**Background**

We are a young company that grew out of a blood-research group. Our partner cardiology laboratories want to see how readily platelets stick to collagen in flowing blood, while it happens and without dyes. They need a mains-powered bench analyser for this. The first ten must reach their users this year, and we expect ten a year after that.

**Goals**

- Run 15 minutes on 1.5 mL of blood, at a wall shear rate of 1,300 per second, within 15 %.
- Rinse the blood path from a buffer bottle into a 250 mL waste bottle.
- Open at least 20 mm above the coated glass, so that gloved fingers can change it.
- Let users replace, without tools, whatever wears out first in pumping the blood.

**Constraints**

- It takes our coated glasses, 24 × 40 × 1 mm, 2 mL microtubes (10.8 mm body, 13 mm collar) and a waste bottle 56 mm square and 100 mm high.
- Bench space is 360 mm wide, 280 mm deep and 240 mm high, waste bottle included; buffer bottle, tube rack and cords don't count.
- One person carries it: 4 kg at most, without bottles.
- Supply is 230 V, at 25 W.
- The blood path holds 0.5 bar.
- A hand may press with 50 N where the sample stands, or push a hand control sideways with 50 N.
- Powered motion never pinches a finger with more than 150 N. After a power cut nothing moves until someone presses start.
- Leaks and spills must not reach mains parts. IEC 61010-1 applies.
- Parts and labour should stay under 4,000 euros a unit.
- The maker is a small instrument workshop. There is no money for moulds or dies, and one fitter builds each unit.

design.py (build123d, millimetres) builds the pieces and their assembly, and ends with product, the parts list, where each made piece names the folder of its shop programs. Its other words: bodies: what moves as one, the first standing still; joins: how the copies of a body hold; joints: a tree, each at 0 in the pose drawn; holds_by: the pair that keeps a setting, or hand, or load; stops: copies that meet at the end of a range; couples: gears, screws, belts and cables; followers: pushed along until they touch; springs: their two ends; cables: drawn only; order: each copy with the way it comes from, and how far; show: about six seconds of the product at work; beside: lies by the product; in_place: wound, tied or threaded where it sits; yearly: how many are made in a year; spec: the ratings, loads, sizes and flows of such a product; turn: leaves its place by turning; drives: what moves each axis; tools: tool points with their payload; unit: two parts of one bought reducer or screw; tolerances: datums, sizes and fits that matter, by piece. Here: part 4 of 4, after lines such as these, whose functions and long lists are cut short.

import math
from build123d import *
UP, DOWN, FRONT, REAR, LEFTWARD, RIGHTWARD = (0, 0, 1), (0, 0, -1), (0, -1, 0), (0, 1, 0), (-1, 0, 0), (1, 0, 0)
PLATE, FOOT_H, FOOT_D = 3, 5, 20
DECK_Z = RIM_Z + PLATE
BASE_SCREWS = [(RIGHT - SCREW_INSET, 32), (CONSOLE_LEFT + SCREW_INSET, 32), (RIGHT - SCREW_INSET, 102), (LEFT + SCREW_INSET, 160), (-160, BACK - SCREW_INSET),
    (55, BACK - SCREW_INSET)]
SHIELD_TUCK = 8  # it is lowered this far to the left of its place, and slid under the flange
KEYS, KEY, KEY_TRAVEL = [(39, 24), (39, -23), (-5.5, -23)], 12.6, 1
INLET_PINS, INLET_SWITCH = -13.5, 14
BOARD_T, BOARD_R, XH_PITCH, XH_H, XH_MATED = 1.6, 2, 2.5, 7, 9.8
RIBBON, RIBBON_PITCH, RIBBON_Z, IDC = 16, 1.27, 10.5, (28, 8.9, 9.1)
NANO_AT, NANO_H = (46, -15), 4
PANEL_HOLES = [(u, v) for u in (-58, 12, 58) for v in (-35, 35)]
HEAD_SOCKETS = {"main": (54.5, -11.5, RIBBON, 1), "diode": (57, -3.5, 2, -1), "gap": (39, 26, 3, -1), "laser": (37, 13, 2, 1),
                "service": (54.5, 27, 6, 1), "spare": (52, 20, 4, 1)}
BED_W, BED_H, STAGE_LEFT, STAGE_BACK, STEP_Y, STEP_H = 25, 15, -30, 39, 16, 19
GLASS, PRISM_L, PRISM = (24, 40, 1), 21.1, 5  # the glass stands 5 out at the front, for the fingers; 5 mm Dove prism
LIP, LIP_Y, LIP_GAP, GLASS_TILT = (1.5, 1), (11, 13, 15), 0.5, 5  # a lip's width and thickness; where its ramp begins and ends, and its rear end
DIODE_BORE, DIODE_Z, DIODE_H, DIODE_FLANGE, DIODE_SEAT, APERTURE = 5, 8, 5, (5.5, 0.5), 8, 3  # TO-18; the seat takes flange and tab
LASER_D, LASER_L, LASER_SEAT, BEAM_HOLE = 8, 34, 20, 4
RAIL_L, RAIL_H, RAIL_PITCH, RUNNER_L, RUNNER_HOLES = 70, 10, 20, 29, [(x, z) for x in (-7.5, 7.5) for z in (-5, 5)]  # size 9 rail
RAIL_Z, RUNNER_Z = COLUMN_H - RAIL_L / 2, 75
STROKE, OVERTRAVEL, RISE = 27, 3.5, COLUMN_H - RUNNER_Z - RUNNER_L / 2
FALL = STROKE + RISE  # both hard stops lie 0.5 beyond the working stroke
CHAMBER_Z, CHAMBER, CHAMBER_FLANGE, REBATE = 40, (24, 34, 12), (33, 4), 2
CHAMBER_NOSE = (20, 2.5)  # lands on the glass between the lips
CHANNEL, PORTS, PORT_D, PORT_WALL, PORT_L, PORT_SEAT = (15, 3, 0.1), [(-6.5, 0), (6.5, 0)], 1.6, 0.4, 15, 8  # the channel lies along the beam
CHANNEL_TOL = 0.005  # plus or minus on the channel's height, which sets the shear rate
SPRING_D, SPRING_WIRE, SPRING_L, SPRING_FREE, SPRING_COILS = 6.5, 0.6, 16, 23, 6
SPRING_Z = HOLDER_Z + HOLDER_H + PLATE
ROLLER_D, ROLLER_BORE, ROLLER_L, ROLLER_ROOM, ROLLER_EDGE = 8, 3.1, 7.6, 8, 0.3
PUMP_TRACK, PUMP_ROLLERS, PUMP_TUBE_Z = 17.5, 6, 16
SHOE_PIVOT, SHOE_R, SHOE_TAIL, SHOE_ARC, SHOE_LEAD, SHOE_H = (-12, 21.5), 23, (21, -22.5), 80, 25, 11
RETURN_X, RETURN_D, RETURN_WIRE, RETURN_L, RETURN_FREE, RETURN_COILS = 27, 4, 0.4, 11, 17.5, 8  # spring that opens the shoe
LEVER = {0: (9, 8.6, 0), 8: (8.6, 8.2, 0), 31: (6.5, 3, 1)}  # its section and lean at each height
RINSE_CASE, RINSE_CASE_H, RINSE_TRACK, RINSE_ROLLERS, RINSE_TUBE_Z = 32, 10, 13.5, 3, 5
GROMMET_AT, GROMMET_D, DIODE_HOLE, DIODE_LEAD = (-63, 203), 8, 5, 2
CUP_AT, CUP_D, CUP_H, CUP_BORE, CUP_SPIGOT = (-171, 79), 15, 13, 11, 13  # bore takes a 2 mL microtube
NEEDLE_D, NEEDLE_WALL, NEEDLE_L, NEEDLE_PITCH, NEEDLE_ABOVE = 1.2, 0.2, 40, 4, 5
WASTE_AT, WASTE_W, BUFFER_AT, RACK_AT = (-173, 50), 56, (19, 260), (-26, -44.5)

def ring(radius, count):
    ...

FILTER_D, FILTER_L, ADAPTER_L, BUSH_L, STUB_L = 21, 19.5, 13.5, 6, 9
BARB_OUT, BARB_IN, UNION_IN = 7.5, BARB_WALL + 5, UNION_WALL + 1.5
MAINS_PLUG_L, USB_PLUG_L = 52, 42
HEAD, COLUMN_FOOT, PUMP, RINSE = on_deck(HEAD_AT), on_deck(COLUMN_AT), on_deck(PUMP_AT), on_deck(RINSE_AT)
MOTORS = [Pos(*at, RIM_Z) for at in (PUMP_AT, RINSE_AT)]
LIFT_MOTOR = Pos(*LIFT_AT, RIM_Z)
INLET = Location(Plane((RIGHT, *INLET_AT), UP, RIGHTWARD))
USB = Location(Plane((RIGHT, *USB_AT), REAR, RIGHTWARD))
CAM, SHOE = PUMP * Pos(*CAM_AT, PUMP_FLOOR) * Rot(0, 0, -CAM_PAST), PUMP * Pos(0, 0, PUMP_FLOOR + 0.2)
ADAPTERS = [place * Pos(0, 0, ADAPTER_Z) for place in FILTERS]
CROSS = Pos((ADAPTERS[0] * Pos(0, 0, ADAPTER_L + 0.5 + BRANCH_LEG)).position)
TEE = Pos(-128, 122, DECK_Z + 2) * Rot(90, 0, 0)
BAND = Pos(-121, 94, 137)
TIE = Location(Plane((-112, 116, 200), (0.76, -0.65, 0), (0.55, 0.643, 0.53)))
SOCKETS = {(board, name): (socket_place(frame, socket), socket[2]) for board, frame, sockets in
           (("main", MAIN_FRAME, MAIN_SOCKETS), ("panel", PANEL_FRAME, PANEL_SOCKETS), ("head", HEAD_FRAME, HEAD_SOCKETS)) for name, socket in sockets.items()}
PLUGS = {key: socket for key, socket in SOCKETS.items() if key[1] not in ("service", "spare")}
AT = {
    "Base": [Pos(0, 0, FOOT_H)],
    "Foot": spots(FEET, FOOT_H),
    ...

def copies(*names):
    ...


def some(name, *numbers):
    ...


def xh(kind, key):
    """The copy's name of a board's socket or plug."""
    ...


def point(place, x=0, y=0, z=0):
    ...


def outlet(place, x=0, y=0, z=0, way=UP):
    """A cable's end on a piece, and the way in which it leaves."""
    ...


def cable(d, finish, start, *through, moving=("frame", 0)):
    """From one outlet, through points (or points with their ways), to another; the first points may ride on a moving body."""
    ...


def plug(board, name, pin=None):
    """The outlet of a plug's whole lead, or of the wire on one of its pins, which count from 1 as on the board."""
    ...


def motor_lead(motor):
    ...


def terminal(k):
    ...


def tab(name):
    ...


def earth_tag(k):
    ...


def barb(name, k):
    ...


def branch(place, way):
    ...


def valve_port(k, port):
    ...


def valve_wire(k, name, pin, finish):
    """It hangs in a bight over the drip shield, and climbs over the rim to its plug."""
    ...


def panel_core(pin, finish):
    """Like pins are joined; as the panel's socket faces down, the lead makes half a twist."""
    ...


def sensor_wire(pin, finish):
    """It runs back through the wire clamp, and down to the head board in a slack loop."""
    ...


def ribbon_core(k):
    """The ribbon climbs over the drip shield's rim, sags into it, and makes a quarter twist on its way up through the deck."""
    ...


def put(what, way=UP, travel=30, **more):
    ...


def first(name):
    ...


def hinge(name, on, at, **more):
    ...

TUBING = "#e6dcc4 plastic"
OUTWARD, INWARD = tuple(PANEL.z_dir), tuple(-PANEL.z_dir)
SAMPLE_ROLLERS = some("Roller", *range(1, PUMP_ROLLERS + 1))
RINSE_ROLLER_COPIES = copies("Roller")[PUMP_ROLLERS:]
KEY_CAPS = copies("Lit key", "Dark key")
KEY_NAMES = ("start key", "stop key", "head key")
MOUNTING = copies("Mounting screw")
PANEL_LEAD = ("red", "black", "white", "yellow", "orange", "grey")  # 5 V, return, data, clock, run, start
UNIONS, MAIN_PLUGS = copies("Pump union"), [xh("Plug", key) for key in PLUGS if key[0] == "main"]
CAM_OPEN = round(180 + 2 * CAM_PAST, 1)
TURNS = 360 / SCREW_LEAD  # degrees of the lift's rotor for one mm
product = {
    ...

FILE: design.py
    "joints": [
        {"name": "lift", "type": "slide", "on": "frame", "moves": "lift", "at": point(COLUMN_FOOT, 0, -RAIL_H / 2, RUNNER_Z), "axis": list(UP),
            "range": [-FALL, RISE]},
        # The springs give 3 at the clamping position and could give 4; the lift's lower stop ends the float at 3.5.
        {"name": "float", "type": "slide", "on": "lift", "moves": "float", "at": point(HEAD, z=SPRING_Z), "axis": list(UP), "range": [0, OVERTRAVEL]},
        hinge("lift rotor", "frame", point(LIFT_MOTOR)),
        hinge("sample pump", "frame", point(MOTORS[0])),
        hinge("rinse pump", "frame", point(MOTORS[1])),
        *[hinge(f"roller {k + 1}", "sample pump" if k < PUMP_ROLLERS else "rinse pump", point(place, z=ROLLER_L / 2)) for k, place in enumerate(AT["Roller"])],
        hinge("cam", "frame", point(CAM), range=[0, CAM_OPEN], holds_by=["Pump shoe-1", "Pump cam-1"]),
        # The cam ends the shoe's swing both ways; the spring and the squeezed tube hold it against the cam.
        hinge("shoe", "frame", point(PUMP, *SHOE_PIVOT, PUMP_TUBE_Z), range=[0, 5.8]),
        *[{"name": name, "type": "slide", "on": "frame", "moves": name, "at": point(place), "axis": list(OUTWARD), "range": [-KEY_TRAVEL, 0],
            "holds_by": [switch, cap]}
          for name, place, switch, cap in zip(KEY_NAMES, AT["Key switch"], copies("Key switch"), KEY_CAPS)],
        {**hinge("mains switch", "frame", point(AT["Mains rocker"][0]), range=[0, 18], holds_by=["Mains inlet-1", "Mains rocker-1"]), "axis": list(FRONT)},
    ],
    "stops": [
        {"joint": "lift", "at": RISE, "between": ["Rail runner-1", "Column cap-1"]},
        {"joint": "lift", "at": -FALL, "between": ["Carriage block-1", "Stop screw-1"]},
        {"joint": "float", "at": 0, "between": ["Guide bush-1", "Guide pin-1"]},
        *[{"joint": "cam", "at": end, "between": ["Pump cam-1", "Pump body-1"]} for end in (0, CAM_OPEN)],
    ],
    "couples": [{"follows": "lift rotor", "drive": "lift", "ratio": -TURNS, "between": ["Lift motor rotor-1", "Lead screw-1"], "unit": True}],
    "followers": [
        {"joint": "float", "between": ["Flow chamber-1", "Glass-1"], "toward": -1},
        {"joint": "shoe", "between": ["Pump shoe-1", "Pump cam-1"], "toward": 1},
    ],
    "springs": [{"copy": copy, "from": ["float", point(place)], "to": ["lift", point(place, z=SPRING_L)]}
        for copy, place in zip(copies("Clamp spring"), AT["Clamp spring"])]
    + [{"copy": "Shoe spring-1", "from": ["frame", point(AT["Shoe spring"][0])], "to": ["shoe", point(AT["Shoe spring"][0], z=RETURN_L)]}],
    # Peak is the holding torque at the driver's current, rated two thirds of it. The lift's screw is 30% efficient; its current keeps a pinch under 150 N.
    # All that leads the head down is sprung. It gives at 30 N in the middle, 37 N at its sides and 45 N at its feelers' ends (friction 0.1).
    # If the gap sensor sees the springs give before the flag is in the lower light barrier, the lift stops and backs off; after it, the same sensor
    # ends the stroke.
    "drives": [
        {"joint": "lift", "by": ["Lift motor stator-1", "Lift motor rotor-1"], "rated": 75, "peak": 120, "speed": 5, "brake": False},
        {"joint": "sample pump", "by": ["Pump motor stator-1", "Pump motor rotor-1"], "rated": 0.13, "peak": 0.2, "speed": 720, "brake": False},
        {"joint": "rinse pump", "by": ["Pump motor stator-2", "Pump motor rotor-2"], "rated": 0.13, "peak": 0.2, "speed": 1200, "brake": False},
    ],
    "tools": [{"on": "Flow chamber-1", "at": point(HEAD, z=CHAMBER_Z), "payload_kg": 0.05}],
    # Rails: mains, 230 V 0.3 A, through the inlet's fuse and two-pole switch to the supply; base and deck are earthed on their own studs.
    #   12 V 4.2 A from the supply, fused at 3 A on the main board: three A4988 drivers (pumps 1 A rms, with heat sinks; lift 0.4 A), two valves of 0.12 A.
    #   5 V 0.5 A from the main board's regulator: the drivers' logic, panel board, head board and laser. The controller makes its own from 12 V,
    #   behind a diode, so that USB can't feed the 12 V rail.
    # Sample pump, lift and rinse pump: one driver, one enable line and one four-core lead each; a motor has current only while it turns.
    #   No brakes: the screw locks itself, the pinched tubes hold the pumps.
    # Valves: one low-side switch with a diode and a pair of wires each. Laser: switched on the head board, red (plus) and blue wires.
    # Display, keys and lamp: panel board, six cores. USB goes to the controller. On every plug that carries a supply, red is plus and lies on pin 1.
    # Stop: drivers and valves get their 12 V through a self-holding relay. The stop key, a pulled panel lead or a power cut drops it, which also holds
    #   the laser's gate low; only the start key pulls it in again.
    # The leads to the deck are 240 to 300 long, so that it can stand on its rear edge while they are plugged; they hang in bights, which are also drip loops.
    "cables": [
        cable(6.5, "black rubber", outlet(INLET, 0, INLET_PINS, MAINS_PLUG_L), (173, 197, 54), (165, 212, 86), (130, 245, 92), (104, 285, 40),
            ((100, 340, 3.3), FRONT)),
        cable(4, "black rubber", outlet(USB, z=USB_PLUG_L), (164, 134, 44), (178, 165, 36), ((182, 240, 2), FRONT)),
        cable(2, "brown plastic", tab("live"), (57, 182, 44), tab("live in")),
        cable(2, "blue plastic", tab("neutral"), (57, 182, 26), tab("neutral in")),
        cable(2, "brown plastic", tab("live out"), (40, 167, 35), terminal(4)),
        cable(2, "blue plastic", tab("neutral out"), (40, 162, 29), terminal(3)),
        cable(2.4, "#9acd32 plastic", tab("earth"), (56, 194, 22), earth_tag(0)),
        cable(2.4, "#9acd32 plastic", earth_tag(1), (31, 170, 15), (26, 157, 22), terminal(2)),
        cable(2.4, "#9acd32 plastic", earth_tag(3), (66, 124, 113), (80, 128, 100), (84, 152, 84), (72, 180, 77), (56, 164, 79), (48, 136, 84), (41, 119, 72),
            (41, 118, 50), (45, 130, 27), (51, 152, 16), (48, 174, 15), earth_tag(2)),
        cable(1.8, "red plastic", plug("main", "supply", 1), (27, 121, 38), (26, 131, 34), terminal(0)),
        cable(1.8, "black plastic", plug("main", "supply", 3), (32, 122, 40), (30, 138, 35), terminal(1)),
        cable(3.5, "black rubber", outlet(AT["Controller module"][0], 23, 0, NANO_H + BOARD_T + 2, RIGHTWARD), (60, 80, 28), (58, 102, 34), (58, 119, 38),
            outlet(USB, z=-26, way=DOWN)),
        cable(3, "black plastic", plug("main", "sample"), (-90, 115, 42), (-114, 116, 40), (-142, 124, 22), (-172, 150, 15), (-198, 168, 30), (-200, 146, 56),
            (-188, 126, 74), (-168, 134, 88), motor_lead(MOTORS[0])),
        cable(3, "black plastic", plug("main", "lift"), (-68, 114, 54), (-92, 113, 68), (-118, 128, 58), (-131, 162, 40), (-126, 196, 48), (-114, 184, 68),
            (-116, 146, 76), (-106, 124, 86), (-89, 131, 90), motor_lead(LIFT_MOTOR)),
        cable(3, "black plastic", plug("main", "rinse"), (-1.5, 114, 54), (-1.5, 126, 71), (-2, 152, 64), (-1, 182, 60), (14, 197, 60), (28, 182, 61),
            (29, 152, 66), (24, 132, 76), (17, 136, 88), motor_lead(MOTORS[1])),
        *[panel_core(pin, f"{colour} plastic") for pin, colour in enumerate(PANEL_LEAD, 1)],
        *[ribbon_core(k) for k in range(RIBBON)],
        *[valve_wire(k, name, pin, finish) for k, name in enumerate(("buffer", "vent")) for pin, finish in ((1, "red plastic"), (2, "black plastic"))],
        cable(DIODE_LEAD, "grey plastic", outlet(AT["Photodiode"][0], z=-DIODE_Z, way=DOWN), (-85, 150, 116), (-74, 147, 104), (-58, 162, 100), (-60, 196, 101),
            ((*GROMMET_AT, 116), UP), ((*GROMMET_AT, 126), UP), (-62, 203, 139), plug("head", "diode")),
        *[cable(1.1, finish, outlet(AT["Laser"][0], 0, side, LASER_L + 2), (-2 + side, 153, 138 - side), (3 + side, 162, 147), (-4 + side, 171, 155 + side),
            (-18, 180 + side, 160), plug("head", "laser", pin))
          for pin, side, finish in ((1, -1, "red plastic"), (2, 1, "blue plastic"))],
        *[sensor_wire(pin, f"{colour} plastic") for pin, colour in enumerate(("red", "white", "green"), 1)],
        # Blood loop; the pump, turning anticlockwise, draws through the channel: needle, left port, channel, right port, tee, sample pump, needle
        cable(2.4, TUBING, barb("Pump union", 1), (-174, 139, 145), (-153, 122, 157), (-130, 101, 155), point(BAND, -1.8, 0, 7), point(BAND, -1.8, 0, -7),
            outlet(AT["Needle"][0], z=NEEDLE_L - 3)),
        cable(2.4, TUBING, barb("Pump union", 0), (-145, 135, 135), (-141, 125, 128), branch(TEE, LEFTWARD)),
        cable(2.4, TUBING, outlet(AT["Port tube"][1], z=PORT_L - 3), (-81, 148, 190), (-90, 133, 201), point(TIE, -1.8), (-127, 113, 185),
            (-131, 120, 148), branch(TEE, REAR), moving=("float", 3)),
        cable(2.4, TUBING, outlet(AT["Port tube"][0], z=PORT_L - 3), (-91, 145, 191), (-94, 129, 198), point(TIE, 1.8), (-116, 106, 188),
            (-119, 95, 153), point(BAND, 1.8, 0, 7), point(BAND, 1.8, 0, -7),
              outlet(AT["Needle"][1], z=NEEDLE_L - 3), moving=("float", 3)),
        # Rinse, clockwise: bottle, bracket, first valve, rinse pump, cross with the pressure sensor, tee. The second valve lets air in, through a filter.
        cable(3, "#dfe3e4 plastic", branch(TEE, RIGHTWARD), (-108, 117, 124.6), (-88, 110.5, 124.6), (-60, 108.5, 124.6), (-37, 118, 125.5), (-18, 134, 128),
            (-9, 153, 132), (-8, 171, 143), (-3, 184, 154), branch(CROSS, FRONT)),
        cable(3, "#dfe3e4 plastic", branch(CROSS, RIGHTWARD), (12, 203, 154), (15, 212, 146), (8, 211, 137), barb("Pump union", 3)),
        cable(2.4, "#dfe3e4 plastic", barb("Pump union", 2), (28, 203, 136), (32, 211, 136), (43, 212, 135), (48, 202, 134), (53, 190, 134), valve_port(0, 1)),
        cable(2.4, "#dfe3e4 plastic", valve_port(0, 0), (57, 189, 130), barb("Barb", 0)),
        cable(2.4, "#dfe3e4 plastic", valve_port(1, 1), barb("Barb", 1)),
        cable(2.4, "#dfe3e4 plastic", branch(CROSS, REAR), (0, 215, 152), (10, 222, 136), (30, 216, 126), (47, 201, 124.5), (62, 193, 124.5),
            valve_port(1, 0)),
        cable(2.4, "#dfe3e4 plastic", outlet(AT["Barb"][0], z=3 - BARB_IN, way=DOWN), (52, 221, 134), (32, 226, 139), (19, 237, 151), (17, 252, 152),
            (19, 260, 132), ((*BUFFER_AT, 2.5), UP)),
        cable(2.4, "#dfe3e4 plastic", outlet(AT["Barb"][1], z=3 - BARB_IN, way=DOWN), (76, 229, 128), outlet(ADAPTERS[1], z=ADAPTER_L - 4)),
    ],
    # The leads' plugs go into the main board through the deck's opening, while the deck stands on its rear edge
    "order": [
        first("Base"), put("Earth stud-1", DOWN), put("Earth washer-1"), put("Earth tag-1"), put("Earth nut-1"),
        put("Earth tag-2"), put("Earth tag-3"), put("Earth washer-2"), put("Earth nut-2"),
        put("Foot", DOWN), put("Foot screw", DOWN), put("Tray"), put("Tray screw"), put("Power supply", UP, 40), put("Supply screw", DOWN),
        put("Standoff", UP, 50),
        {"group": "controller", "steps": [first("Main board"), put("Controller module"), put([xh("Socket", key) for key in SOCKETS if key[0] == "main"])]},
        put("@controller", UP, 50), put("Main board screw", UP, 50),
        {"group": "housing", "steps": [
            first("Shell"), put(copies("Insert")[:len(BASE_SCREWS)], DOWN), put(copies("Insert")[len(BASE_SCREWS):-len(PANEL_HOLES)]),
            put(copies("Insert")[-len(PANEL_HOLES):], INWARD, 130),
            put("Display pane", OUTWARD, 100), put("Overlay", OUTWARD, 100), put(copies("Lamp bezel", "Bezel lens"), OUTWARD, 100),
            put("Bezel nut", INWARD, 130), put("Key diaphragm", INWARD, 130),
            {"group": "panel", "steps": [first("Panel board"), put("Display", OUTWARD), put("Lamp", OUTWARD),
                *[put([switch, cap], OUTWARD) for switch, cap in zip(copies("Key switch"), KEY_CAPS)],
                                         put(xh("Socket", ("panel", "main")), INWARD), put(xh("Plug", ("panel", "main")), INWARD)]},
            put("@panel", INWARD, 140), put("Panel board screw", INWARD, 130),
            put(copies("Mains inlet", "Mains rocker"), RIGHTWARD, 45), put("USB socket", RIGHTWARD, 40), put("Socket screw", RIGHTWARD),
            {"put": copies("Socket nut"), "path": [[-50, 0, 0], [0, 0, -70]]}]},
        put("@housing", UP, 60), put("Base screw", DOWN), put(MAIN_PLUGS, UP, 110),
        {"group": "shield", "steps": [first("Drip shield"), put("Shield insert", DOWN)]},
        {"put": ["@shield"], "path": [[0, 0, 20], [-SHIELD_TUCK, 0, 0], [0, 0, 120]]}, put("Shield screw", DOWN), put("Deck seal"),
        {"group": "deck", "steps": [
            first("Deck"), put("Grommet"), put("Ribbon grommet"), put("Dowel"),
            put("Earth stud-2"), put("Earth washer-3", DOWN), put("Earth tag-4", DOWN), put("Earth nut-3", DOWN),
            put(copies("Lift motor caps", "Lift motor stator", "Lift motor rotor", "Lift motor bearing", "Lead screw"), DOWN, 80),
            put("Lift motor screw", UP, 70),
            {"group": "stage", "steps": [first("Stage"), put("Photodiode", DOWN), put("Prism"), put("Guide block"), put("Guide screw"), put("Stop nut"),
                put("Stop screw")]},
            put("@stage", UP, 70), put(MOUNTING[:3], DOWN, 60),
            {"group": "light source", "steps": [first("Laser block"), put("Laser sleeve", RIGHTWARD), put("Sleeve lock nut"), put("Sleeve lock screw"),
                put("Laser", RIGHTWARD), put("Laser set screw", REAR)]},
            put("@light source", UP, 70), put("Laser block screw", UP, 70),
            {"group": "column", "steps": [first("Column"), put(copies("Rail", "Rail runner"), FRONT), put(some("Rail screw", 1, 2), FRONT),
                put(some("Rail screw", 3, 4), FRONT, aside={"Rail runner-1": [0, 0, -35]}),
                                          put("Column cap"), put("Cap screw")]},
            put("@column", UP, 70), put(MOUNTING[3:7], DOWN, 60),
            {"group": "carriage", "steps": [first("Carriage block"), put("Carriage dowel")]}, put("@carriage", UP, 50), put("Runner screw", FRONT, 90),
            {"group": "head", "steps": [
                first("Holder"), put("Guide bush"), put("Spring plate"), put("Guide pin", DOWN, 40), put("Clamp spring"),
                {"group": "top", "steps": [first("Top plate"), put("Gap sensor", DOWN), put("Sensor screw")]},
                put("@top"), put("Left pin screw"), put("Right pin screw"),  # a key from below holds each pin up, and against turning
                {"group": "chamber", "steps": [first("Flow chamber"), put("Port tube"), put("Chamber seal", DOWN, 10)]},
                put("@chamber", DOWN), put("Chamber screw", UP, 45), put("Flag", RIGHTWARD), put("Flag screw", RIGHTWARD)]},
            {"put": ["@head"], "path": [[0, 0, PLATE], [0, -70, 0]]}, put("Top plate screw"), put("Wire clamp", RIGHTWARD), put("Wire clamp screw", RIGHTWARD),
            put(["Pump motor caps-1", "Pump motor stator-1", "Pump motor rotor-1", *some("Pump motor bearing", 1, 2)], DOWN, 70),
            {"group": "pump body", "steps": [first("Pump body"), put("Shoe pivot"), put("Tube rest", FRONT)]},
            put("@pump body", UP, 100), put(some("Pump screw", 1, 2, 3, 4), UP, 100), put("Pump cam", UP, 100),
            {"group": "shoe", "steps": [first("Pump shoe"), put("Shoe spring", FRONT)]}, put("@shoe", UP, 100),
            {"group": "sample rotor", "steps": [first("Sample rotor"),
                *[put(roller, (x, y, 0), 25) for roller, (x, y) in zip(SAMPLE_ROLLERS, ring(1, PUMP_ROLLERS))], put("Sample roller pin", DOWN)]},
            put("@sample rotor", UP, 100), put("Sample set screw", FRONT, 120), put("Cam bridge", UP, 100), put("Bridge screw", UP, 100),
            {"group": "sample tube", "steps": [first("Sample pump tube"), put(UNIONS[:2], FRONT)]}, put("@sample tube", UP, 100),
            put("Pump cover", UP, 100), put("Pump lever", UP, 100),
            put(["Pump motor caps-2", "Pump motor stator-2", "Pump motor rotor-2", *some("Pump motor bearing", 3, 4)], DOWN, 70),
            put("Rinse flange", UP, 100), put(some("Pump screw", 5, 6), UP, 100),
            {"group": "rinse rotor", "steps": [first("Rinse rotor"),
                *[put(roller, (x, y, 0), 25) for roller, (x, y) in zip(RINSE_ROLLER_COPIES, ring(1, RINSE_ROLLERS))], put("Rinse roller pin", DOWN)]},
            put("@rinse rotor", UP, 100), put("Rinse set screw", LEFTWARD, 30), put("Rinse case", UP, 100),
            {"group": "rinse tube", "steps": [first("Rinse pump tube"), put(UNIONS[2:], REAR)]}, put("@rinse tube", UP, 100),
            put("Rinse lid", UP, 100), put("Rinse case screw", UP, 100),
            put("Valve-1", UP, 100), put("Valve-2", UP, 100), put("Valve screw", DOWN, 60),
            {"group": "bracket", "steps": [first("Port bracket"), put("Barb", FRONT)]}, put("@bracket", UP, 100), put("Bracket screw", DOWN, 60),
            {"group": "amplifier", "steps": [
                first("Head board"), put("Light barrier", LEFTWARD), put("Pressure sensor", RIGHTWARD),
                *[put(xh(kind, key), (HEAD_SOCKETS[key[1]][3], 0, 0)) for kind, table in (("Socket", SOCKETS), ("Plug", PLUGS))
                    for key in table if key[0] == "head"],
                put("Board post", LEFTWARD), put("Head board screw", RIGHTWARD),
                *[put(name, RIGHTWARD) for name in ("Nozzle bush", "Disc filter-1", "Luer adapter-1", "Tube stub", "Tube cross")]]},
            put("@amplifier", UP, 100), put(MOUNTING[7:9], DOWN, 60),
            {"group": "station", "steps": [first("Sample plate"), put("Sample cup")]}, put("@station", FRONT, 60), put("Sample plate screw", UP, 100),
            put("Sample plate nut", DOWN, 60)]},
        put("@deck", UP, 70), put("Deck screw", UP, 110),
        {"put": copies("Glass"), "turn": {"at": point(HEAD, 0, STEP_Y, BED_H + GLASS[2]), "axis": list(LEFTWARD), "angle": GLASS_TILT},
            "path": [[0, -6, 0], [0, 0, 5], [0, -160, 0]]},
        put("Microtube", UP, 100),
        {"group": "vent", "steps": [{"put": ["Disc filter-2"]}, put("Luer adapter-2")]}, put("@vent", REAR, 80),
        {"group": "tee", "steps": [first("Tube tee"), put("Tube tag", FRONT)]}, put("@tee", UP, 110),
        {"group": "probe", "steps": [first("Needle holder"), put("Needle", UP, 60)]}, put("@probe", FRONT, 110),
        {"put": copies("Tube tape", "Tube tie"), "in_place": "tied"},
        put("Waste bottle", FRONT, 100), put("Buffer bottle", REAR, 50), put("Tube rack", FRONT, 50), put("Mains plug", RIGHTWARD, 40),
        put("USB plug", RIGHTWARD, 70),
    ],
    # The channel's roof is gauged from the face that lands on the glass.
    "tolerances": {"Flow chamber": {"datums": [[0, -CHAMBER_NOSE[0] / 2, 0], *[[*port, CHAMBER[2] - PORT_SEAT / 2] for port in PORTS]],
                                    "features": [{"at": [0, 0, CHANNEL[2]], "place": CHANNEL_TOL}]}},
    "beside": copies("Tube rack", "Buffer bottle"),
    "show": [
        {"move": {"start key": -KEY_TRAVEL}, "seconds": 0.2},
        {"move": {"start key": 0, "lift": -STROKE}, "seconds": 1.6},
        {"light": True, "seconds": 0.3},
        {"move": {"sample pump": 720}, "seconds": 1.8, "steady": True},
        {"move": {"rinse pump": -1080}, "seconds": 1.2, "steady": True},
        {"move": {"lift": 0, "cam": 180}, "seconds": 1.4},
    ],
    "spec": {"grams": 3500, "volts": 230, "watts": 25, "work": [{"drive": "lift", "by": "motor", "out": "lift", "travel": STROKE, "newtons": 43, "rated": 75}],
             "loads": [{"joint": "lift", "newtons": 120}, {"on": "Sample plate-1", "newtons": 50, "way": list(DOWN), "at": [*CUP_AT, DECK_Z]},
                       {"on": "Pump lever-1", "newtons": 50, "way": list(REAR), "at": point(AT["Pump lever"][0], z=max(LEVER))}],
             "flows": [{"of": "water", "bar": 0.5, "in": point(AT["Port tube"][0], z=PORT_L - 1), "out": point(AT["Port tube"][1], z=PORT_L - 1),
                 "open": {"lift": -STROKE}}]},
}
